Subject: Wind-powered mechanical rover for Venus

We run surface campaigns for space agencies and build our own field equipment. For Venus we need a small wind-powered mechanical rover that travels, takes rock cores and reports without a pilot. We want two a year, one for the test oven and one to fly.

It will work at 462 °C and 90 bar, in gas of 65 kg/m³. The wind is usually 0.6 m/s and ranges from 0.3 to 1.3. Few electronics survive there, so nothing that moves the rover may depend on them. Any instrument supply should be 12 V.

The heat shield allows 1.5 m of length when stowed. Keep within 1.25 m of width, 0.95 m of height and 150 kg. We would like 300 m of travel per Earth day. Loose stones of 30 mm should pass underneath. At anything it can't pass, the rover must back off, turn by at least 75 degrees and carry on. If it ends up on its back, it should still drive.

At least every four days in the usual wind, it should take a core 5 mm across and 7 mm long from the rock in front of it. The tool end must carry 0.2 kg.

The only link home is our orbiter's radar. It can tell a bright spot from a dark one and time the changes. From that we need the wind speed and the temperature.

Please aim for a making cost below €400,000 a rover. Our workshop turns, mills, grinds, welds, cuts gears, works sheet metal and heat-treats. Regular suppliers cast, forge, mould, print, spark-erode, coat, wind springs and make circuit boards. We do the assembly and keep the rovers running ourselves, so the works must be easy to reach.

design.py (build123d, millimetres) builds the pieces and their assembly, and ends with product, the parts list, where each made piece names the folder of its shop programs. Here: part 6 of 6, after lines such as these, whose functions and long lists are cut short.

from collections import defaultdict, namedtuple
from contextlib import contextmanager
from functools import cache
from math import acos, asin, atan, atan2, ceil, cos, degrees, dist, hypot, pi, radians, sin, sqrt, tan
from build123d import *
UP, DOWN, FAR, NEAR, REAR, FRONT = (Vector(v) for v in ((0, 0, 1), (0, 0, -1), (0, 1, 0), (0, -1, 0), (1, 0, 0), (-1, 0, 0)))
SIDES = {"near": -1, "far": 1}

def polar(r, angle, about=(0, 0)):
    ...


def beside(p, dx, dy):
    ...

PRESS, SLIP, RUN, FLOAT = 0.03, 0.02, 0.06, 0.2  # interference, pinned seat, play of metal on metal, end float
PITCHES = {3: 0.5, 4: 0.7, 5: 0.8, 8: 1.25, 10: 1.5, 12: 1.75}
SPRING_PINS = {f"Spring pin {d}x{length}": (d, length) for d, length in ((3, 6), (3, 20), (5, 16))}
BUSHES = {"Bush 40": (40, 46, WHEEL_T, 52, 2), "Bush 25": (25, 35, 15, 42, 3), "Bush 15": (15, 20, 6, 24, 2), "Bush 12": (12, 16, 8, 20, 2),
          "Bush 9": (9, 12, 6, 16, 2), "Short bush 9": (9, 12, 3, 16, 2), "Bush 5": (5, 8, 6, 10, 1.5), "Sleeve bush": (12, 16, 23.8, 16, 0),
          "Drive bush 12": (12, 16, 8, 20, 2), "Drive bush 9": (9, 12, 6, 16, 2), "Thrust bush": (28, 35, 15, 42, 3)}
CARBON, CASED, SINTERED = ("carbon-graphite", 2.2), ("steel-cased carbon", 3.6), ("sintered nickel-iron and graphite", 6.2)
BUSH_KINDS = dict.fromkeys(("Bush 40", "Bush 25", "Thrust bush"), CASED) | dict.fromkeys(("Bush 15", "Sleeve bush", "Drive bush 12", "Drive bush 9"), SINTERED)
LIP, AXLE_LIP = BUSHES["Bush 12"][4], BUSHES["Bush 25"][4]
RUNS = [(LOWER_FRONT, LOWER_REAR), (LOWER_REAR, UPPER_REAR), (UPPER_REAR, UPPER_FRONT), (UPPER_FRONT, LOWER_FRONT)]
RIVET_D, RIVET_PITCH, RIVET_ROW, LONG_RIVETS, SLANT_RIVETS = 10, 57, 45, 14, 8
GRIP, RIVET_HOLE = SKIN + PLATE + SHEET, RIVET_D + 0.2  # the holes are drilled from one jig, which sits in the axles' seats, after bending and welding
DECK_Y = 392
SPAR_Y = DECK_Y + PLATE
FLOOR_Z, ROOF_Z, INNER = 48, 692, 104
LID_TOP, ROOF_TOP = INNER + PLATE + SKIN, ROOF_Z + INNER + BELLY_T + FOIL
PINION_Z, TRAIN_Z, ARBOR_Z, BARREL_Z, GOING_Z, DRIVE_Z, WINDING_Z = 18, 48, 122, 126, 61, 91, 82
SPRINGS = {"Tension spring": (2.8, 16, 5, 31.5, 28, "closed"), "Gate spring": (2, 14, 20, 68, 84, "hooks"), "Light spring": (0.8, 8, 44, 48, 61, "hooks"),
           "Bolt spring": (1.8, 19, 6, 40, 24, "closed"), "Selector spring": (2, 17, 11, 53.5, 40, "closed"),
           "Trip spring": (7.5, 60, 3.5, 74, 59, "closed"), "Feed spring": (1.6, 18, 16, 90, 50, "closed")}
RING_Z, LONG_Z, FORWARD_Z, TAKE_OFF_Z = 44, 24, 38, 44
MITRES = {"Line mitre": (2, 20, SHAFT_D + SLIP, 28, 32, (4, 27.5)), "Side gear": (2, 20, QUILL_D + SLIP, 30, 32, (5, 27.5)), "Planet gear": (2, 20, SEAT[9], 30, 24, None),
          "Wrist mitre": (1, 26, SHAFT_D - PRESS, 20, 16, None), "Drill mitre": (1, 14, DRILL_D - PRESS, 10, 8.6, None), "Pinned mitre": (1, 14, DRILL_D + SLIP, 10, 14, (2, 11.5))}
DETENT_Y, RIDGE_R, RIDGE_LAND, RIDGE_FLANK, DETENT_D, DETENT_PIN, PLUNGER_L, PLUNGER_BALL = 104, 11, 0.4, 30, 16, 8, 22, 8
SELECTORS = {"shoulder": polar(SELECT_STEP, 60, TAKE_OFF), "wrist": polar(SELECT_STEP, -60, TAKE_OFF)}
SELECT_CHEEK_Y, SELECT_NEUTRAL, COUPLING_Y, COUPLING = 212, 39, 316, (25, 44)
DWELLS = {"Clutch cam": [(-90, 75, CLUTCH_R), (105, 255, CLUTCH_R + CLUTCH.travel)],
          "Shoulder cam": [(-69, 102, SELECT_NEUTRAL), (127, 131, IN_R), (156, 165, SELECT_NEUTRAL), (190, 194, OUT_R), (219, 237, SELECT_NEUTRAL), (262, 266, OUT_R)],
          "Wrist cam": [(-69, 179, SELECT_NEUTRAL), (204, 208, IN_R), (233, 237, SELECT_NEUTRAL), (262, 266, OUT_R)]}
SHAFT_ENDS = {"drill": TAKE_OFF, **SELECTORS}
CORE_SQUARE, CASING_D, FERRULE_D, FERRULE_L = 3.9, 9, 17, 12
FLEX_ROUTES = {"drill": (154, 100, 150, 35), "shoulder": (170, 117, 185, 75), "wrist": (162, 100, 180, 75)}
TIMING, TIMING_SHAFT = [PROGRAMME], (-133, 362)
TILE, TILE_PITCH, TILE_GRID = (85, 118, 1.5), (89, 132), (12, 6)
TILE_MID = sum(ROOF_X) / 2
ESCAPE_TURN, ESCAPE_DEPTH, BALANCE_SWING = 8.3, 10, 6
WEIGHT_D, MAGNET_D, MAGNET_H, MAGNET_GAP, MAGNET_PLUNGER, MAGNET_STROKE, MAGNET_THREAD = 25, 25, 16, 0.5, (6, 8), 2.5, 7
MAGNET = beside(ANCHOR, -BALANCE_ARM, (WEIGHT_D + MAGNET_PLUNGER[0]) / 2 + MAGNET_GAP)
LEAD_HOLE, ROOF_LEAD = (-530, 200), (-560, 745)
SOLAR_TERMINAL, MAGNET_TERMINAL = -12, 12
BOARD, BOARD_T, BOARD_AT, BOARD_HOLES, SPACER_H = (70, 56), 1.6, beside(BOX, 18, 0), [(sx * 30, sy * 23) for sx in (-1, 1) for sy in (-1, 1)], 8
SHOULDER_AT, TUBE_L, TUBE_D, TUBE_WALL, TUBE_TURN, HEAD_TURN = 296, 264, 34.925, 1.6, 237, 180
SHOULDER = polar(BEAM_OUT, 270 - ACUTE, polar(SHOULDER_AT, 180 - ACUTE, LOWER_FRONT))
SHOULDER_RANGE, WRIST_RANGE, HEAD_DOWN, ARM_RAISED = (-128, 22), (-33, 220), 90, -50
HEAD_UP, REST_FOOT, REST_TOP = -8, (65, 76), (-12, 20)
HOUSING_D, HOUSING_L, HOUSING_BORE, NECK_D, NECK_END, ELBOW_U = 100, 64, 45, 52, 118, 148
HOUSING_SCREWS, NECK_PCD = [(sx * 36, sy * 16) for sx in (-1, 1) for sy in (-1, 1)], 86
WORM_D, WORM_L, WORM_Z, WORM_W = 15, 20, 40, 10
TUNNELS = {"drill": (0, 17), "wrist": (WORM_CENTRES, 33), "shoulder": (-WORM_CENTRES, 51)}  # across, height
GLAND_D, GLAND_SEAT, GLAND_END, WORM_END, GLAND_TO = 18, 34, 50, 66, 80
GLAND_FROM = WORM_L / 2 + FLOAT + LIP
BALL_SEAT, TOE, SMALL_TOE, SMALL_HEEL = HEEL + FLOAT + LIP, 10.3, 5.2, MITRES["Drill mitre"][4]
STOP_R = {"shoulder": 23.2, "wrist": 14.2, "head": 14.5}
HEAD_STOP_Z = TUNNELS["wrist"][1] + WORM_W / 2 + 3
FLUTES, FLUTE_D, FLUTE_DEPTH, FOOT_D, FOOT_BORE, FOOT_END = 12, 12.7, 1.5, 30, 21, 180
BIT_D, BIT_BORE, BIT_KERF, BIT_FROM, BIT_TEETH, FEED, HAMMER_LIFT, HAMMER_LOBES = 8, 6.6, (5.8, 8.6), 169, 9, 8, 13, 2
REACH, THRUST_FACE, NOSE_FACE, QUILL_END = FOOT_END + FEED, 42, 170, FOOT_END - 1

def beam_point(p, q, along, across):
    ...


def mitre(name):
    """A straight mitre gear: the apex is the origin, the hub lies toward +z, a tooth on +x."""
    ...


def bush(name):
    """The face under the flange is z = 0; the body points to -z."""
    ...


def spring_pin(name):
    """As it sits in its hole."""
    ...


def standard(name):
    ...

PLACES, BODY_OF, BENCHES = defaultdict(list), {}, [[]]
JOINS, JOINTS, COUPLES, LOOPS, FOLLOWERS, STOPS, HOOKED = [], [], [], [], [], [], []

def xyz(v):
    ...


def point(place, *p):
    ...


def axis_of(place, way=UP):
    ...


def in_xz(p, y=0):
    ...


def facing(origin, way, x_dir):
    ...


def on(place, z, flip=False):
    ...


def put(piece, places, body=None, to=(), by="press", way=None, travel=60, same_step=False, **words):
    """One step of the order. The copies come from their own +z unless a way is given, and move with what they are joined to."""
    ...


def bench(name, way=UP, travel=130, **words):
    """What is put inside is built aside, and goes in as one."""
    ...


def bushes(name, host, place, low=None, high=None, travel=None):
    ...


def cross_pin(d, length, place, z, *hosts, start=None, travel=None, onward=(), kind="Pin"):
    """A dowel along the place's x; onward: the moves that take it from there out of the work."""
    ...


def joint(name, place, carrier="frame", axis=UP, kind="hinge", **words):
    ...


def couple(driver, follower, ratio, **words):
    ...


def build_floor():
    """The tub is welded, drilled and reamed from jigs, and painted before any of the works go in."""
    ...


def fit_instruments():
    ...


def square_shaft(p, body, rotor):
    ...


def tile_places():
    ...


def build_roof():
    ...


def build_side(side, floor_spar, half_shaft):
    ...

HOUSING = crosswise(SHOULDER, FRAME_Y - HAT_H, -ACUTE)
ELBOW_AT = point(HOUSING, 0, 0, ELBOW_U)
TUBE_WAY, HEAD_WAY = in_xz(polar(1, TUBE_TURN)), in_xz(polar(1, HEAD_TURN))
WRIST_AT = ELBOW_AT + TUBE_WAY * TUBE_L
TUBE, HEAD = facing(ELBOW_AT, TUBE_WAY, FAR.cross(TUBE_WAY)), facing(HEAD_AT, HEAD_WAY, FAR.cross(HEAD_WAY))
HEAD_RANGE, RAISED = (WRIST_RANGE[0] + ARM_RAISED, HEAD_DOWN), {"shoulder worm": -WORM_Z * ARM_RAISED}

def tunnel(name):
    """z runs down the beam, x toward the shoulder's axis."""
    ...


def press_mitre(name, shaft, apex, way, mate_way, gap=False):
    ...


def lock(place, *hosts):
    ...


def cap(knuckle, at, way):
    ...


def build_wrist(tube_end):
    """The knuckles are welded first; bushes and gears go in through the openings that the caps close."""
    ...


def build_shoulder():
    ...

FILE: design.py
def build_arm():
    back = facing(WRIST_AT, -TUBE_WAY, TUBE_WAY.cross(FAR))
    with bench("arm", path=[[0, -130, 0], [-600, 0, 0]]):
        tube = put("Arm tube", TUBE, "shoulder")
        plugs = []
        for place in (TUBE, back):
            with bench(f"tube plug {len(plugs) + 1}", -axis_of(place), 40):
                plugs.append(put("Tube plug", place, "shoulder"))
                bushes("Bush 12", plugs[-1], place, low=BALL_SEAT)
        sleeve = put("Arm sleeve", TUBE, joint("arm sleeve", on(TUBE, BALL_SEAT + 4), "shoulder", TUBE_WAY), travel=TUBE_L)
        ends = (ELBOW_AT, TUBE_WAY, FAR), (WRIST_AT, -TUBE_WAY, NEAR)
        large = [press_mitre("Wrist mitre", sleeve, *end) for end in ends]
        bushes("Bush 5", sleeve, TUBE, TOE, TUBE_L - TOE)
        shaft = put("Arm drill shaft", TUBE, joint("arm drill shaft", on(TUBE, TOE + 3), "shoulder", TUBE_WAY), travel=TUBE_L)
        small = [press_mitre("Drill mitre", shaft, *end) for end in ends]
        knuckle, wrist_mitre, wrist_small = build_wrist(back)
        lock(back, knuckle, tube, plugs[1])
        cap(knuckle, WRIST_AT, FAR)
        knuckle, wheels, head_finger, shoulder_mitre, shoulder_small, base = build_shoulder()
        lock(TUBE, knuckle, tube, plugs[0])
        cap(knuckle, ELBOW_AT, NEAR)
    put("Cap screw M5x12", [HOUSING * Pos(*polar(NECK_PCD / 2, 90 * k), HOUSING_L + 6) for k in range(4)], travel=300)
    head_stop = cross_pin(5, 35, HOUSING * Rot(0, 0, 180), HEAD_STOP_Z, "Shoulder housing-1", start=STOP_R["head"] - 3.5, onward=[NEAR * 90, REAR * 120])
    STOPS.append({"joint": "wrist wheel", "at": HEAD_DOWN, "between": [head_finger, head_stop]})
    for pair in ((shoulder_mitre, large[0]), (large[1], wrist_mitre), (shoulder_small, small[0]), (small[1], wrist_small)):
        couple(*pair, 1)

    down = axis_of(HOUSING, REAR)
    ranges = {"shoulder": {"range": sorted(-WORM_Z * a for a in SHOULDER_RANGE)}, "wrist": {"range": [WORM_Z * a for a in HEAD_RANGE], "after": RAISED}}
    way_in = [xyz(down * 85), xyz(NEAR * 60), xyz(REAR * 120)]
    for name, (y, _) in TUNNELS.items():
        place = tunnel(name)
        body = joint(name + (" worm" if y else " input"), on(place, GLAND_FROM + 3), axis=down, **ranges.get(name, {}))
        if y:
            with bench(body, path=way_in, lead=pi, at=xyz(place.position)):
                spindle = put("Worm spindle", place, body)
                worm = put("Worm", place, to=spindle, way=-down)
            couple(worm, wheels[name], (1 if y > 0 else -1) / WORM_Z)
        with bench(name + " gland", path=way_in):
            gland = put("Gland", place, to="Shoulder housing-1")
            bushes("Bush 9", gland, place, GLAND_FROM, GLAND_END, travel=45)
            if not y:
                spindle = put("Drill input", place, body, way=-down, travel=70)
                couple(press_mitre("Drill mitre", spindle, place.position, down, FAR, True), base, 1)
                put("Collar", on(place, GLAND_END + LIP + FLOAT), to=spindle)
            put("Ferrule", on(place, GLAND_TO), to=gland)
        # The flexible shafts turn instead of pulling, and each selector drives its worm, not the worm the selector
        COUPLES.append({"follows": name + " selector.turn", "drive": body, "ratio": -1, "cable": True} if y else {"follows": body, "drive": "take-off", "ratio": 1, "cable": True})


def build():
    floor_spars, half_shafts = build_floor()
    fit_instruments()
    square_shaft((0, 0), "turbine", True)
    square_shaft(TIMING_SHAFT, "timing shaft", False)
    build_roof()
    for side in SIDES:
        build_side(side, floor_spars[side], half_shafts[side])
    build_arm()


# ================================================================ materials and bought parts
TITANIUM, STAINLESS, HARD, STRIP = "titanium grade 2", "stainless steel 430", "stainless steel 420", "stainless spring steel 301"
# The paint is a ceramic one, fired on. Teeth, dogs, cams, rollers, slides and worms carry a bonded dry lubricant, which the shop doesn't list
MADE = {
    (TITANIUM, "#5f5d5a paint"): "Long beam, Slanted beam",
    (TITANIUM, "#48494c paint"): "Scoop, Scoop rib, Square shaft",
    (TITANIUM, "#353432 paint"): "Side frame, Beam channel, Skid, Knee strut, Beam stiffener, Shoulder stiffener, Floor spar, Roof spar, Front lid, Rear lid, Box hood, Box end",
    (TITANIUM, "#141414 paint"): "Grille, Shutter, Shutter frame, Pane clip, Roof lid, Sprocket, Sprocket hub",
    (TITANIUM, "#7a4a30 paint"): "Wheel disc",
    (STRIP, "blackened steel"): "Track plate",
    (TITANIUM, "gold"): "Reflector",
    (TITANIUM, "titanium"): "Belly, Floor top plate, Gearbox plate, Roof bed, Roof top plate, Nose, Nose end, Bumper, Bumper plate, Push rod, Rod collar, Pillar, Axle boss, Wear rail, "
                            "Tension boss, Tension lug, Socket boss, Pivot boss, Arbor, Clock drum, Front cheek, Final cheek, Back cheek, Cam cheek, Outer cheek, "
                            "Selector cheek, Axle pedestal, Rod guide, Bolt guide, Plunger block, Cage end, Cage bar, Shutter hub, Cell strip, Board spacer, Shoulder housing, "
                            "Shoulder neck, Shoulder trunnion, Gland, Knuckle, Knuckle cap, Arm tube, Tube plug, Wrist bearing, Wrist trunnion, Head bell, Head cup, Idler axle, "
                            "Floor rib, Roof rib, Ferrule, Cam hub, Sole plate, Far half shaft, Head rest",
    (STAINLESS, "stainless steel"): "Barrel wheel, Barrel drum, Barrel lid, Fly pinion, Fly vane",
    (HARD, "stainless steel"): "Spring cup, Shaft socket, Spring post, Stud collar, Lever hub, Wheel hub, Chain hub, Drive hub, Lock wheel, Lock hub, Bell crank, Clutch slide, Collar, "
                               "Arbor ring, Anchor, Balance weight, Shoulder sleeve, Near half shaft, Clutch sleeve, Reverse sleeve, Take-off shaft, "
                               "Worm spindle, Drill input, Arm sleeve, Chain wheel 13, Chain wheel 17, Chain wheel 21, Chain wheel 26, Chain wheel 29, "
                               "Socket pinion, Cluster pinion, Drop pinion, Train wheel, Slip wheel, Going wheel, Drive wheel, Programme wheel, Arbor wheel, Stud, Ratchet, Pawl, "
                               "Gate lever, Going shaft, Line shaft, Output shaft, Long pinion, Forward wheel, Reverse wheel, Take-off wheel, Reverse idler, Idler stud, "
                               "Clutch dog, Reverse dog, Shift rail, Shift fork, Detent ring, Pinned pinion, Ring gear, Cross pin, Cam pinion, Cam wheel, Camshaft, Reset cam, "
                               "Steering cam, Lock bolt, Reset pad, Pivot pin, Lever peg, Fork peg, Gate peg, "
                               "Take-off pinion, Selector pinion, Counter shaft, Selector spindle, Programme shaft, Clutch cam, Shoulder cam, Wrist cam, "
                               "Clock arbor, Clock wheel, Escape wheel, Rear spindle, Front spindle, Shoulder wheel, Wrist wheel, Shoulder drill shaft, "
                               "Arm drill shaft, Wrist drill shaft, Drill spindle, Drill quill, Barrel stud, Park ring, Trip shaft, Trip ring, Trip roller, Trip stud, Trip hub, Trip finger, "
                               "Clock spindle, Short front spindle, Shutter wheel, Chain shoe, Balance staff, Thrust collar, Winding wheel, Clock hook, Hammer cam",
    ("FR4", "green"): "Board",
}
STANDARD = {"Pin": "ISO2338", "Screw": "ISO7380", "Cap screw": "ISO4762", "Nut": "ISO4032", "Washer": "ISO7089"}
PLUNGER = "ball plunger M12 x 22, stainless, with rolling ball and Inconel spring, 49 to 88 N"
SOLENOID = "push solenoid 25 x 16, stroke 2.5, square-ended plunger 6, with return spring and ceramic winding, 12 V 0.1 W"
BEARING = "ball bearing 63805, 25 x 37 x 10, shielded, hot-work steel rings, silicon nitride balls, graphite cage, to 500 C"
LIFTER_BEARING = "ball bearing MR84, 4 x 8 x 3, shielded, hot-work steel rings, silicon nitride balls, graphite cage, to 500 C"
FREEWHEEL = "sprag freewheel 12 x 24 x 10, dry running, 10 N m"
UNITS = {"Track chain": ("conveyor chain BS 4116, 76.2 pitch, 52 links with K1 attachments on both sides, hardened stainless", HARD, "blackened steel", 4500),
         "Track rivet": ("countersunk rivet 4 x 9, heat-resisting stainless", "stainless steel 304", "blackened steel", 0.9),
         "Shim": ("shim ring DIN 988, 25 x 35, stainless, 1.5 or as picked", STRIP, "stainless steel", 5.5),
         "Trip shim": ("shim ring DIN 988, 45 x 56, stainless, 1 or as picked", STRIP, "stainless steel", 6.8),
         "Magnet shim": ("shim ring DIN 988, 5 x 10, stainless, 1 or as picked", STRIP, "stainless steel", 0.5),
         "Shutter chain": ("roller chain ISO 606 06B-1, 166 links, stainless, dry running", STAINLESS, "stainless steel", 650),
         "Mainspring": ("power spring 64 x 2, Inconel 718, with slipping bridle, 34 N m", STRIP, "stainless steel", 7350),
         "Clock spring": ("power spring 20 x 0.4, Inconel 718, with slipping bridle, 0.3 N m", STRIP, "stainless steel", 120),
         "Drum liner": ("steel-cased carbon bush 64 x 70 x 24", "graphite", "#2a2a2a plastic", 55),
         "Jewel": ("sapphire ring jewel 2 mm with end stone, in a stainless setting 8 x 6", STAINLESS, "stainless steel", 4),
         "Bearing inner": (BEARING, HARD, "stainless steel", 14), "Bearing outer": (BEARING, HARD, "stainless steel", 16),
         "Lifter inner": (LIFTER_BEARING, HARD, "stainless steel", 0.2), "Lifter outer": (LIFTER_BEARING, HARD, "stainless steel", 0.4),
         "Core bit": (f"percussion core bit 8.6 x 5.8 with {BIT_TEETH} carbide teeth and core lifter, shank 8", HARD, "stainless steel", 3),
         "Freewheel inner": (FREEWHEEL, HARD, "stainless steel", 10), "Freewheel outer": (FREEWHEEL, HARD, "stainless steel", 15),
         "Plunger body": (PLUNGER, HARD, "stainless steel", 11), "Plunger ball": (PLUNGER, HARD, "stainless steel", 2),
         "Slip ring": ("tolerance ring 24 x 6, Inconel, slips at 5 N m", STRIP, "stainless steel", 1),
         "Cam slip ring": ("tolerance ring 24 x 9.5, Inconel, slips at 8 N m", STRIP, "stainless steel", 2),
         "Slip coupling": ("friction slip coupling 25 x 44, dry, with clamp hub and square socket, adjustable to 2 N m", HARD, "stainless steel", 90),
         "Lid grommet": ("ceramic lead-through grommet 7 x 10", "glass", "white plastic", 0.7), "Spar grommet": ("ceramic lead-through grommet 11 x 14", "glass", "white plastic", 1),
         "Worm": ("worm, module 1, one start, right-hand, hardened stainless", HARD, "stainless steel", 18),
         "Solar tile": ("solar tile 85 x 118, GaInP cells on ceramic, 12 V 0.5 mA on Venus", "glass", "#2b2d7c paint", 30),
         "Shutter pane": ("fused quartz pane 1.6", "glass", "clear", 253),
         "Pane pad": ("ceramic-fibre glazing tape 3 x 2, cut to 10, set in ceramic cement", "felt", "white plastic", 0.01),
         "Blind rivet": (f"blind rivet {RIVET_D} with round head, titanium, grip 4 to 7", TITANIUM, "#55534f paint", 8),
         "Trim magnet": (SOLENOID, STAINLESS, "stainless steel", 46), "Magnet plunger": (SOLENOID, STAINLESS, "stainless steel", 1.7)}


def folder(name):
    return name.lower().replace(" ", "_").replace("-", "_")


def standard_name(name):
    kind, _, size = name.rpartition(" ")
    return f"RIVET {RIVET_D}x{GRIP:g}" if name == "Rivet" else f"{STANDARD[kind]} {size}" if kind in STANDARD else None


def describe(name):
    for (material, finish), names in MADE.items():
        if name in names.split(", "):
            return {"folder": folder(name), "material": material, "finish": finish}
    if name in BUSHES:
        bore, outside, length, flange, lip = BUSHES[name]
        volume = pi / 4 * ((outside ** 2 - bore ** 2) * length + (flange ** 2 - bore ** 2) * lip)
        kind, density = BUSH_KINDS.get(name, CARBON)
        return {"bought": f"{kind} plain bearing bush {bore} x {outside} x {length}", "material": "sintered steel" if kind in SINTERED else "graphite",
                "finish": "#2a2a2a plastic", "grams": round(volume * density / 1000, 1)}
    if name in MITRES:
        m, count, bore, *_ = MITRES[name]
        return {"bought": f"mitre gear, module {m}, {count} teeth, bore {bore:.0f}, hardened stainless", "material": HARD, "finish": "stainless steel"}
    if name in SPRING_PINS:
        return {"bought": "slotted spring pin {} x {}, ISO 8752, Inconel 718".format(*SPRING_PINS[name]), "material": STRIP, "finish": "stainless steel"}
    if name in SPRINGS:
        return {"bought": "coil spring, wire {}, outside {}, {} active coils, free length {}, fitted {}, ends: {}, Inconel 718".format(*SPRINGS[name]),
                "material": STRIP, "finish": "stainless steel"}
    if name in UNITS:
        words = dict(zip(("bought", "material", "finish", "grams"), UNITS[name]))
        if name == "Trim magnet":
            words["threads"] = [{"male": False, "d": 4, "pitch": PITCHES[4], "from": [0, 0, MAGNET_H], "to": [0, 0, MAGNET_H - MAGNET_THREAD]}]
        if name == "Plunger body":
            words["threads"] = [{"male": True, "d": 12, "pitch": PITCHES[12], "from": [0, 0, PLUNGER_L], "to": [0, 0, 0]}]
        return words | ({"flexible": True} if name in ("Mainspring", "Clock spring") else {"set": True} if name in ("Blind rivet", "Track rivet") else {})
    if name == "Rivet":
        return {"bought": standard_name(name), "material": TITANIUM, "finish": "#55534f paint"}
    return {"bought": standard_name(name), "material": HARD, "finish": "stainless steel"}


def copies(name):
    maker = bush if name in BUSHES else mitre if name in MITRES else spring_pin if name in SPRING_PINS else None
    shape = maker(name) if maker else standard(standard_name(name)) if standard_name(name) else globals()["make_" + folder(name)]()
    return [place * shape for place in PLACES[name]]


def run_of(d, finish, points, first="frame", last="frame"):
    """A cable through these points, each leaving toward the next."""
    bodies = [first, *["frame"] * (len(points) - 2), last]
    ways = [points[min(k + 1, len(points) - 1)] - points[max(k - 1, 0)] for k in range(len(points))]
    return {"d": d, "finish": finish, "through": [[body, xyz(p), xyz(way.normalized())] for body, p, way in zip(bodies, points, ways)]}


def flexible_shaft(name):
    """From its coupling through the far spar, a quarter turn inside the beam's box, and a wide bow past the sprocket up to the shoulder."""
    place, start, (way, r, leaving, arriving) = tunnel(name), SHAFT_ENDS[name], FLEX_ROUTES[name]
    out, mouth, u = in_xz(start, DECK_Y + FERRULE_L), point(place, 0, 0, GLAND_TO + 6), in_xz(polar(1, way))
    turn = [out + (FAR * sin(radians(a)) + u * (1 - cos(radians(a)))) * r for a in range(0, 91, 15)]
    bow = Edge.make_bezier(turn[-1], turn[-1] + u * leaving, mouth + axis_of(place) * arriving, mouth)
    points = [in_xz(start, COUPLING_Y + COUPLING[1]), in_xz(start, DECK_Y - 6), *turn, *(bow.position_at(k / 10) for k in range(1, 11)), point(place, 0, 0, WORM_END)]
    return run_of(CASING_D, "blackened steel", points, *((name + " selector", name + " worm") if name in SELECTORS else ("take-off", "drill input")))


def lead(start, across, terminal):
    """A two-core lead in ceramic-fibre braid from the roof, down inside the far front stiffener, to the board."""
    front, z = RUNS[3], FLOOR_Z + LID_TOP
    down = lambda along, y: in_xz(beam_point(*front, along, across), y)
    hole, x = beside(ROOF_LEAD, across / 2, 0), BOARD_AT[0] + terminal
    return run_of(3, "black fabric", [*start, in_xz(hole, DECK_Y - 30), in_xz(hole, DECK_Y - 5), in_xz(hole, SPAR_Y + 6), in_xz(beside(hole, -2, -25), 435),
                                         down(-250, 450), down(-228, 466), down(-224, 505), down(-212, 524), down(-190, 524),
                                         down(190, 524), down(212, 524), down(224, 505), down(222, 470), Vector(-400, 440, 228 + across), Vector(x, 400, z + 26), Vector(x, 372, z + 25.5),
                                         Vector(x, BOARD_AT[1] + 36, z + SPACER_H + 8), Vector(x, BOARD_AT[1] + 24, z + SPACER_H + 6)])


def tile_links():
    """Two-core links put each tile in parallel with the next, all round the roof."""
    wire, links = 0.8, []
    tiles = [Vector(*p, ROOF_TOP + TILE[2] + wire / 2) for p in tile_places()]
    for tile in tiles:
        outermost = abs(tile.X - TILE_MID) > 5 * TILE_PITCH[0]
        for way, size, pitch in [(REAR, TILE[0], TILE_PITCH[0]), *[(FAR, TILE[1], TILE_PITCH[1])] * outermost]:
            if tile + way * pitch in tiles:
                links.append(run_of(wire, "black fabric", [tile + way * (size / 2 - 3), tile + way * (pitch - size / 2 + 3)]))
    return links


def show():
    landed = round(degrees(asin((SHOULDER[1] - FOOT_END) / TUBE_L)) + 180 - TUBE_TURN, 1)
    drilled, stowed = 2 * 360 * PINION_Z / TAKE_OFF_Z, SHOULDER_RANGE[0]
    # Springs' arbor, shoulder, head's attitude, take-off wheel
    poses = [(0, 0, 0, 0), (360, 0, 0, 0), (360, -56, HEAD_DOWN, 0), (360, landed, HEAD_DOWN, 0), (360, landed, HEAD_DOWN, drilled),
             (360, stowed, HEAD_DOWN, drilled), (360, stowed, HEAD_UP, 2 * drilled), (360, stowed, HEAD_DOWN, 2 * drilled)]
    steps, ticks = [], 2
    for before, after in zip(poses, poses[1:]):
        for k in range(1, ticks + 1):
            arbor, shoulder, head, take_off = (a + (b - a) * k / ticks for a, b in zip(before, after))
            steps.append({"move": {"turbine": 45 * (len(steps) + 1), "balance": BALANCE_SWING * (-1) ** k, "arbor 2": arbor, "shoulder worm": -WORM_Z * shoulder,
                                   "wrist worm": WORM_Z * head, "take-off wheel": take_off}, "seconds": 0.5, "steady": True})
    return steps


if __name__ == "__main__":
    build()
    assembly = Compound(children=[
        *copies("Belly"),  # Belly
        *copies("Floor rib"),  # Floor rib
        *copies("Floor spar"),  # Floor spar
        *copies("Axle boss"),  # Axle boss
        *copies("Tension lug"),  # Tension lug
        *copies("Beam channel"),  # Beam channel
        *copies("Skid"),  # Skid
        *copies("Wear rail"),  # Wear rail
        *copies("Screw M4x8"),  # Screw M4x8
        *copies("Knee strut"),  # Knee strut
        *copies("Nose"),  # Nose
        *copies("Ferrule"),  # Ferrule
        *copies("Pivot boss"),  # Pivot boss
        *copies("Drive bush 9"),  # Drive bush 9
        *copies("Thrust bush"),  # Thrust bush
        *copies("Short bush 9"),  # Short bush 9
        *copies("Bell crank"),  # Bell crank
        *copies("Clutch slide"),  # Clutch slide
        *copies("Fork peg"),  # Fork peg
        *copies("Gate peg"),  # Gate peg
        *copies("Pin 6x20"),  # Pin 6x20
        *copies("Spring pin 5x16"),  # Spring pin 5x16
        *copies("Pivot pin"),  # Pivot pin
        *copies("Screw M5x8"),  # Screw M5x8
        *copies("Programme shaft"),  # Programme shaft
        *copies("Cam hub"),  # Cam hub
        *copies("Clutch cam"),  # Clutch cam
        *copies("Wrist cam"),  # Wrist cam
        *copies("Pin 5x24"),  # Pin 5x24
        *copies("Pin 4x40"),  # Pin 4x40
        *copies("Programme wheel"),  # Programme wheel
        *copies("Going shaft"),  # Going shaft
        *copies("Line mitre"),  # Line mitre
        *copies("Pin 4x28"),  # Pin 4x28
        *copies("Output shaft"),  # Output shaft
        *copies("Reverse sleeve"),  # Reverse sleeve
        *copies("Pin 5x35"),  # Pin 5x35
        *copies("Reverse dog"),  # Reverse dog
        *copies("Pin 5x26"),  # Pin 5x26
        *copies("Forward wheel"),  # Forward wheel
        *copies("Sleeve bush"),  # Sleeve bush
        *copies("Final cheek"),  # Final cheek
        *copies("Bush 25"),  # Bush 25
        *copies("Drive bush 12"),  # Drive bush 12
        *copies("Pinned pinion"),  # Pinned pinion
        *copies("Pin 4x24"),  # Pin 4x24
        *copies("Line shaft"),  # Line shaft
        *copies("Clutch sleeve"),  # Clutch sleeve
        *copies("Pin 5x20"),  # Pin 5x20
        *copies("Clutch dog"),  # Clutch dog
        *copies("Pin 5x28"),  # Pin 5x28
        *copies("Long pinion"),  # Long pinion
        *copies("Take-off wheel"),  # Take-off wheel
        *copies("Park ring"),  # Park ring
        *copies("Reverse wheel"),  # Reverse wheel
        *copies("Front cheek"),  # Front cheek
        *copies("Reverse idler"),  # Reverse idler
        *copies("Idler stud"),  # Idler stud
        *copies("Back cheek"),  # Back cheek
        *copies("Bush 9"),  # Bush 9
        *copies("Cam cheek"),  # Cam cheek
        *copies("Bush 12"),  # Bush 12
        *copies("Bumper plate"),  # Bumper plate
        *copies("Push rod"),  # Push rod
        *copies("Rod guide"),  # Rod guide
        *copies("Rod collar"),  # Rod collar
        *copies("Reset pad"),  # Reset pad
        *copies("Shift fork"),  # Shift fork
        *copies("Axle pedestal"),  # Axle pedestal
        *copies("Detent ring"),  # Detent ring
        *copies("Trip finger"),  # Trip finger
        *copies("Shift rail"),  # Shift rail
        *copies("Pin 4x16"),  # Pin 4x16
        *copies("Pin 5x16"),  # Pin 5x16
        *copies("Cam pinion"),  # Cam pinion
        *copies("Camshaft"),  # Camshaft
        *copies("Reset cam"),  # Reset cam
        *copies("Spring pin 3x20"),  # Spring pin 3x20
        *copies("Cam wheel"),  # Cam wheel
        *copies("Cam slip ring"),  # Cam slip ring
        *copies("Freewheel outer"),  # Freewheel outer
        *copies("Freewheel inner"),  # Freewheel inner
        *copies("Steering cam"),  # Steering cam
        *copies("Outer cheek"),  # Outer cheek
        *copies("Plunger block"),  # Plunger block
        *copies("Plunger body"),  # Plunger body
        *copies("Plunger ball"),  # Plunger ball
        *copies("Lock hub"),  # Lock hub
        *copies("Lock wheel"),  # Lock wheel
        *copies("Lock bolt"),  # Lock bolt
        *copies("Bolt spring"),  # Bolt spring
        *copies("Bolt guide"),  # Bolt guide
        *copies("Selector cheek"),  # Selector cheek
        *copies("Take-off shaft"),  # Take-off shaft
        *copies("Selector pinion"),  # Selector pinion
        *copies("Counter shaft"),  # Counter shaft
        *copies("Collar"),  # Collar
        *copies("Selector spindle"),  # Selector spindle
        *copies("Selector spring"),  # Selector spring
        *copies("Slip coupling"),  # Slip coupling
        *copies("Take-off pinion"),  # Take-off pinion
        *copies("Sole plate"),  # Sole plate
        *copies("Screw M4x16"),  # Screw M4x16
        *copies("Pin 4x10"),  # Pin 4x10
        *copies("Screw M4x10"),  # Screw M4x10
        *copies("Cross pin"),  # Cross pin
        *copies("Planet gear"),  # Planet gear
        *copies("Cage bar"),  # Cage bar
        *copies("Side gear"),  # Side gear
        *copies("Ring gear"),  # Ring gear
        *copies("Bush 15"),  # Bush 15
        *copies("Screw M5x25"),  # Screw M5x25
        *copies("Cage end"),  # Cage end
        *copies("Near half shaft"),  # Near half shaft
        *copies("Pin 8x40"),  # Pin 8x40
        *copies("Trip shaft"),  # Trip shaft
        *copies("Trip spring"),  # Trip spring
        *copies("Trip shim"),  # Trip shim
        *copies("Trip ring"),  # Trip ring
        *copies("Trip roller"),  # Trip roller
        *copies("Trip stud"),  # Trip stud
        *copies("Trip hub"),  # Trip hub
        *copies("Washer M10"),  # Washer M10
        *copies("Screw M10x16"),  # Screw M10x16
        *copies("Far half shaft"),  # Far half shaft
        *copies("Pin 8x30"),  # Pin 8x30
        *copies("Bumper"),  # Bumper
        *copies("Nose end"),  # Nose end
        *copies("Stud"),  # Stud
        *copies("Spring post"),  # Spring post
        *copies("Gate spring"),  # Gate spring
        *copies("Barrel wheel"),  # Barrel wheel
        *copies("Barrel drum"),  # Barrel drum
        *copies("Bush 40"),  # Bush 40
        *copies("Arbor"),  # Arbor
        *copies("Pin 8x20"),  # Pin 8x20
        *copies("Mainspring"),  # Mainspring
        *copies("Barrel lid"),  # Barrel lid
        *copies("Barrel stud"),  # Barrel stud
        *copies("Fly pinion"),  # Fly pinion
        *copies("Fly vane"),  # Fly vane
        *copies("Stud collar"),  # Stud collar
        *copies("Cluster pinion"),  # Cluster pinion
        *copies("Train wheel"),  # Train wheel
        *copies("Lever hub"),  # Lever hub
        *copies("Pawl"),  # Pawl
        *copies("Lever peg"),  # Lever peg
        *copies("Light spring"),  # Light spring
        *copies("Winding wheel"),  # Winding wheel
        *copies("Ratchet"),  # Ratchet
        *copies("Arbor wheel"),  # Arbor wheel
        *copies("Screw M5x16"),  # Screw M5x16
        *copies("Gate lever"),  # Gate lever
        *copies("Pin 10x18"),  # Pin 10x18
        *copies("Drive hub"),  # Drive hub
        *copies("Drive wheel"),  # Drive wheel
        *copies("Drop pinion"),  # Drop pinion
        *copies("Slip ring"),  # Slip ring
        *copies("Slip wheel"),  # Slip wheel
        *copies("Shoulder cam"),  # Shoulder cam
        *copies("Pillar"),  # Pillar
        *copies("Screw M5x12"),  # Screw M5x12
        *copies("Floor top plate"),  # Floor top plate
        *copies("Socket boss"),  # Socket boss
        *copies("Bearing outer"),  # Bearing outer
        *copies("Bearing inner"),  # Bearing inner
        *copies("Shaft socket"),  # Shaft socket
        *copies("Socket pinion"),  # Socket pinion
        *copies("Gearbox plate"),  # Gearbox plate
        *copies("Front lid"),  # Front lid
        *copies("Rear lid"),  # Rear lid
        *copies("Grille"),  # Grille
        *copies("Screw M4x6"),  # Screw M4x6
        *copies("Board spacer"),  # Board spacer
        *copies("Board"),  # Board
        *copies("Screw M3x14"),  # Screw M3x14
        *copies("Box hood"),  # Box hood
        *copies("Box end"),  # Box end
        *copies("Square shaft"),  # Square shaft
        *copies("Scoop rib"),  # Scoop rib
        *copies("Scoop"),  # Scoop
        *copies("Pin 4x20"),  # Pin 4x20
        *copies("Roof bed"),  # Roof bed
        *copies("Roof rib"),  # Roof rib
        *copies("Roof spar"),  # Roof spar
        *copies("Head rest"),  # Head rest
        *copies("Spar grommet"),  # Spar grommet
        *copies("Arbor ring"),  # Arbor ring
        *copies("Chain wheel 13"),  # Chain wheel 13
        *copies("Jewel"),  # Jewel
        *copies("Clock arbor"),  # Clock arbor
        *copies("Going wheel"),  # Going wheel
        *copies("Clock hook"),  # Clock hook
        *copies("Clock spindle"),  # Clock spindle
        *copies("Thrust collar"),  # Thrust collar
        *copies("Chain hub"),  # Chain hub
        *copies("Shutter wheel"),  # Shutter wheel
        *copies("Chain wheel 26"),  # Chain wheel 26
        *copies("Wheel hub"),  # Wheel hub
        *copies("Rear spindle"),  # Rear spindle
        *copies("Chain wheel 29"),  # Chain wheel 29
        *copies("Front spindle"),  # Front spindle
        *copies("Chain wheel 21"),  # Chain wheel 21
        *copies("Short front spindle"),  # Short front spindle
        *copies("Chain wheel 17"),  # Chain wheel 17
        *copies("Chain shoe"),  # Chain shoe
        *copies("Shutter chain"),  # Shutter chain
        *copies("Clock drum"),  # Clock drum
        *copies("Drum liner"),  # Drum liner
        *copies("Clock spring"),  # Clock spring
        *copies("Clock wheel"),  # Clock wheel
        *copies("Screw M3x12"),  # Screw M3x12
        *copies("Balance staff"),  # Balance staff
        *copies("Anchor"),  # Anchor
        *copies("Pin 6x12"),  # Pin 6x12
        *copies("Balance weight"),  # Balance weight
        *copies("Escape wheel"),  # Escape wheel
        *copies("Roof top plate"),  # Roof top plate
        *copies("Reflector"),  # Reflector
        *copies("Roof lid"),  # Roof lid
        *copies("Cell strip"),  # Cell strip
        *copies("Solar tile"),  # Solar tile
        *copies("Lid grommet"),  # Lid grommet
        *copies("Magnet shim"),  # Magnet shim
        *copies("Trim magnet"),  # Trim magnet
        *copies("Magnet plunger"),  # Magnet plunger
        *copies("Shutter hub"),  # Shutter hub
        *copies("Shutter"),  # Shutter
        *copies("Shutter frame"),  # Shutter frame
        *copies("Shutter pane"),  # Shutter pane
        *copies("Pane clip"),  # Pane clip
        *copies("Pane pad"),  # Pane pad
        *copies("Pin 3x24"),  # Pin 3x24
        *copies("Tension boss"),  # Tension boss
        *copies("Spring cup"),  # Spring cup
        *copies("Tension spring"),  # Tension spring
        *copies("Cap screw M8x35"),  # Cap screw M8x35
        *copies("Nut M8"),  # Nut M8
        *copies("Sprocket hub"),  # Sprocket hub
        *copies("Sprocket"),  # Sprocket
        *copies("Shim"),  # Shim
        *copies("Idler axle"),  # Idler axle
        *copies("Side frame"),  # Side frame
        *copies("Beam stiffener"),  # Beam stiffener
        *copies("Slanted beam"),  # Slanted beam
        *copies("Rivet"),  # Rivet
        *copies("Long beam"),  # Long beam
        *copies("Blind rivet"),  # Blind rivet
        *copies("Wheel disc"),  # Wheel disc
        *copies("Track chain"),  # Track chain
        *copies("Track plate"),  # Track plate
        *copies("Track rivet"),  # Track rivet
        *copies("Shoulder housing"),  # Shoulder housing
        *copies("Shoulder stiffener"),  # Shoulder stiffener
        *copies("Arm tube"),  # Arm tube
        *copies("Tube plug"),  # Tube plug
        *copies("Arm sleeve"),  # Arm sleeve
        *copies("Wrist mitre"),  # Wrist mitre
        *copies("Bush 5"),  # Bush 5
        *copies("Arm drill shaft"),  # Arm drill shaft
        *copies("Drill mitre"),  # Drill mitre
        *copies("Wrist trunnion"),  # Wrist trunnion
        *copies("Knuckle"),  # Knuckle
        *copies("Pin 3x6"),  # Pin 3x6
        *copies("Wrist bearing"),  # Wrist bearing
        *copies("Pin 3x8"),  # Pin 3x8
        *copies("Wrist drill shaft"),  # Wrist drill shaft
        *copies("Pinned mitre"),  # Pinned mitre
        *copies("Pin 2x10"),  # Pin 2x10
        *copies("Head bell"),  # Head bell
        *copies("Drill spindle"),  # Drill spindle
        *copies("Feed spring"),  # Feed spring
        *copies("Drill quill"),  # Drill quill
        *copies("Lifter inner"),  # Lifter inner
        *copies("Lifter outer"),  # Lifter outer
        *copies("Head cup"),  # Head cup
        *copies("Hammer cam"),  # Hammer cam
        *copies("Pin 3x10"),  # Pin 3x10
        *copies("Core bit"),  # Core bit
        *copies("Pin 3x12"),  # Pin 3x12
        *copies("Knuckle cap"),  # Knuckle cap
        *copies("Shoulder trunnion"),  # Shoulder trunnion
        *copies("Shoulder neck"),  # Shoulder neck
        *copies("Shoulder wheel"),  # Shoulder wheel
        *copies("Shoulder sleeve"),  # Shoulder sleeve
        *copies("Wrist wheel"),  # Wrist wheel
        *copies("Spring pin 3x6"),  # Spring pin 3x6
        *copies("Shoulder drill shaft"),  # Shoulder drill shaft
        *copies("Cap screw M5x12"),  # Cap screw M5x12
        *copies("Gland"),  # Gland
        *copies("Drill input"),  # Drill input
        *copies("Worm spindle"),  # Worm spindle
        *copies("Worm"),  # Worm
    ])
    roof = ROOF_TOP
    solar_start = [Vector(-574, 200, roof + 3.1), Vector(-548, 200, roof + 3.2), Vector(*LEAD_HOLE, roof - 2), Vector(*LEAD_HOLE, roof - 18), Vector(-535, 270, ROOF_LEAD[1])]
    magnet_start = [Vector(*beside(MAGNET, -12.5, 0), roof - 10), Vector(*beside(MAGNET, -50, 10), roof - 12), Vector(-500, 60, roof - 30), Vector(-515, 190, ROOF_LEAD[1] - 8), Vector(-527, 270, ROOF_LEAD[1])]

    product = {
        "name": "AREE wind-powered clockwork rover for Venus",
        "yearly": 2,
        "pieces": {name: describe(name) for name in PLACES},
        "bodies": {body: [copy for copy in BODY_OF if BODY_OF[copy] == body] for body in ["frame", *(j["name"] for j in JOINTS)]},
        "joins": JOINS,
        "joints": JOINTS,
        "stops": STOPS,
        "loops": LOOPS,
        "couples": COUPLES,
        "followers": FOLLOWERS,
        "springs": HOOKED,
        # No motor. In a wind of 0.6 m/s the rotor gives 0.4 N m. Its bearings, the clock and the chain take 0.08; the rest, through 141 : 1, winds the springs
        # to the 34 N m at which their bridles slip. Less the gate's 6, that is 63 N m at the sprockets forward and 90 in reverse. Level ground takes 18,
        # a skid turn on rock 60, and the sprockets' polygon up to 21 more; forward, the trip lies still until it reverses, at 47 to 59.
        # One turn of the springs' arbor moves the rover 0.21 m, or the shoulder or the wrist 29 degrees with 11 and 4.5 N m; the arm's weight takes 5.3.
        "drives": [],
        "digs": ["Core bit-1"],
        "rolls": {"along": [-1, 0, 0], "wheels": [["near track", "Sprocket-1"], ["far track", "Sprocket-5"]], "driven_by": "near track"},
        "tools": [{"on": "Core bit-1", "at": xyz(point(HEAD, 0, 0, REACH)), "payload_kg": 0.2}],
        # No motor, brake coil or encoder: wind and springs move everything, and the three flexible shafts carry the arm's power.
        # One rail: 38 solar tiles in parallel, 12 V, 19 mA, by the first lead to J1 of the board.
        # The board works the trim magnet (12 V, 8 mA, from J2 by the second lead), which stops the clock's shutter for 84 s and lets it run for 15.
        # The thermistor sets that ratio, by 0.45 % a kelvin; neither the rail's voltage, the coil's resistance nor the clock's own rate enters it.
        "cables": [*map(flexible_shaft, FLEX_ROUTES), lead(solar_start, -5, SOLAR_TERMINAL), lead(magnet_start, 5, MAGNET_TERMINAL), *tile_links()],
        # Each stud and post stands in both plates of its deck. After welding, the top plate is screwed onto its pillars, and the seats are
        # drilled and reamed in line through both plates, which are marked as a pair; it comes off again for the works to go in.
        # The head's cup is reamed on its bell, and each soft hub through the ground dowel holes of the hardened wheel or cams that it carries.
        "tolerances": {"together": [["Roof top plate", "Roof bed"], ["Floor top plate", "Belly"], ["Head cup", "Head bell"], ["Drive wheel", "Drive hub"],
                                    ["Lock wheel", "Lock hub"], *([cam, "Cam hub"] for cam in DWELLS)]},
        "order": BENCHES[0],
        "show": show(),
        "spec": {"grams": 150000, "volts": 12},
    }
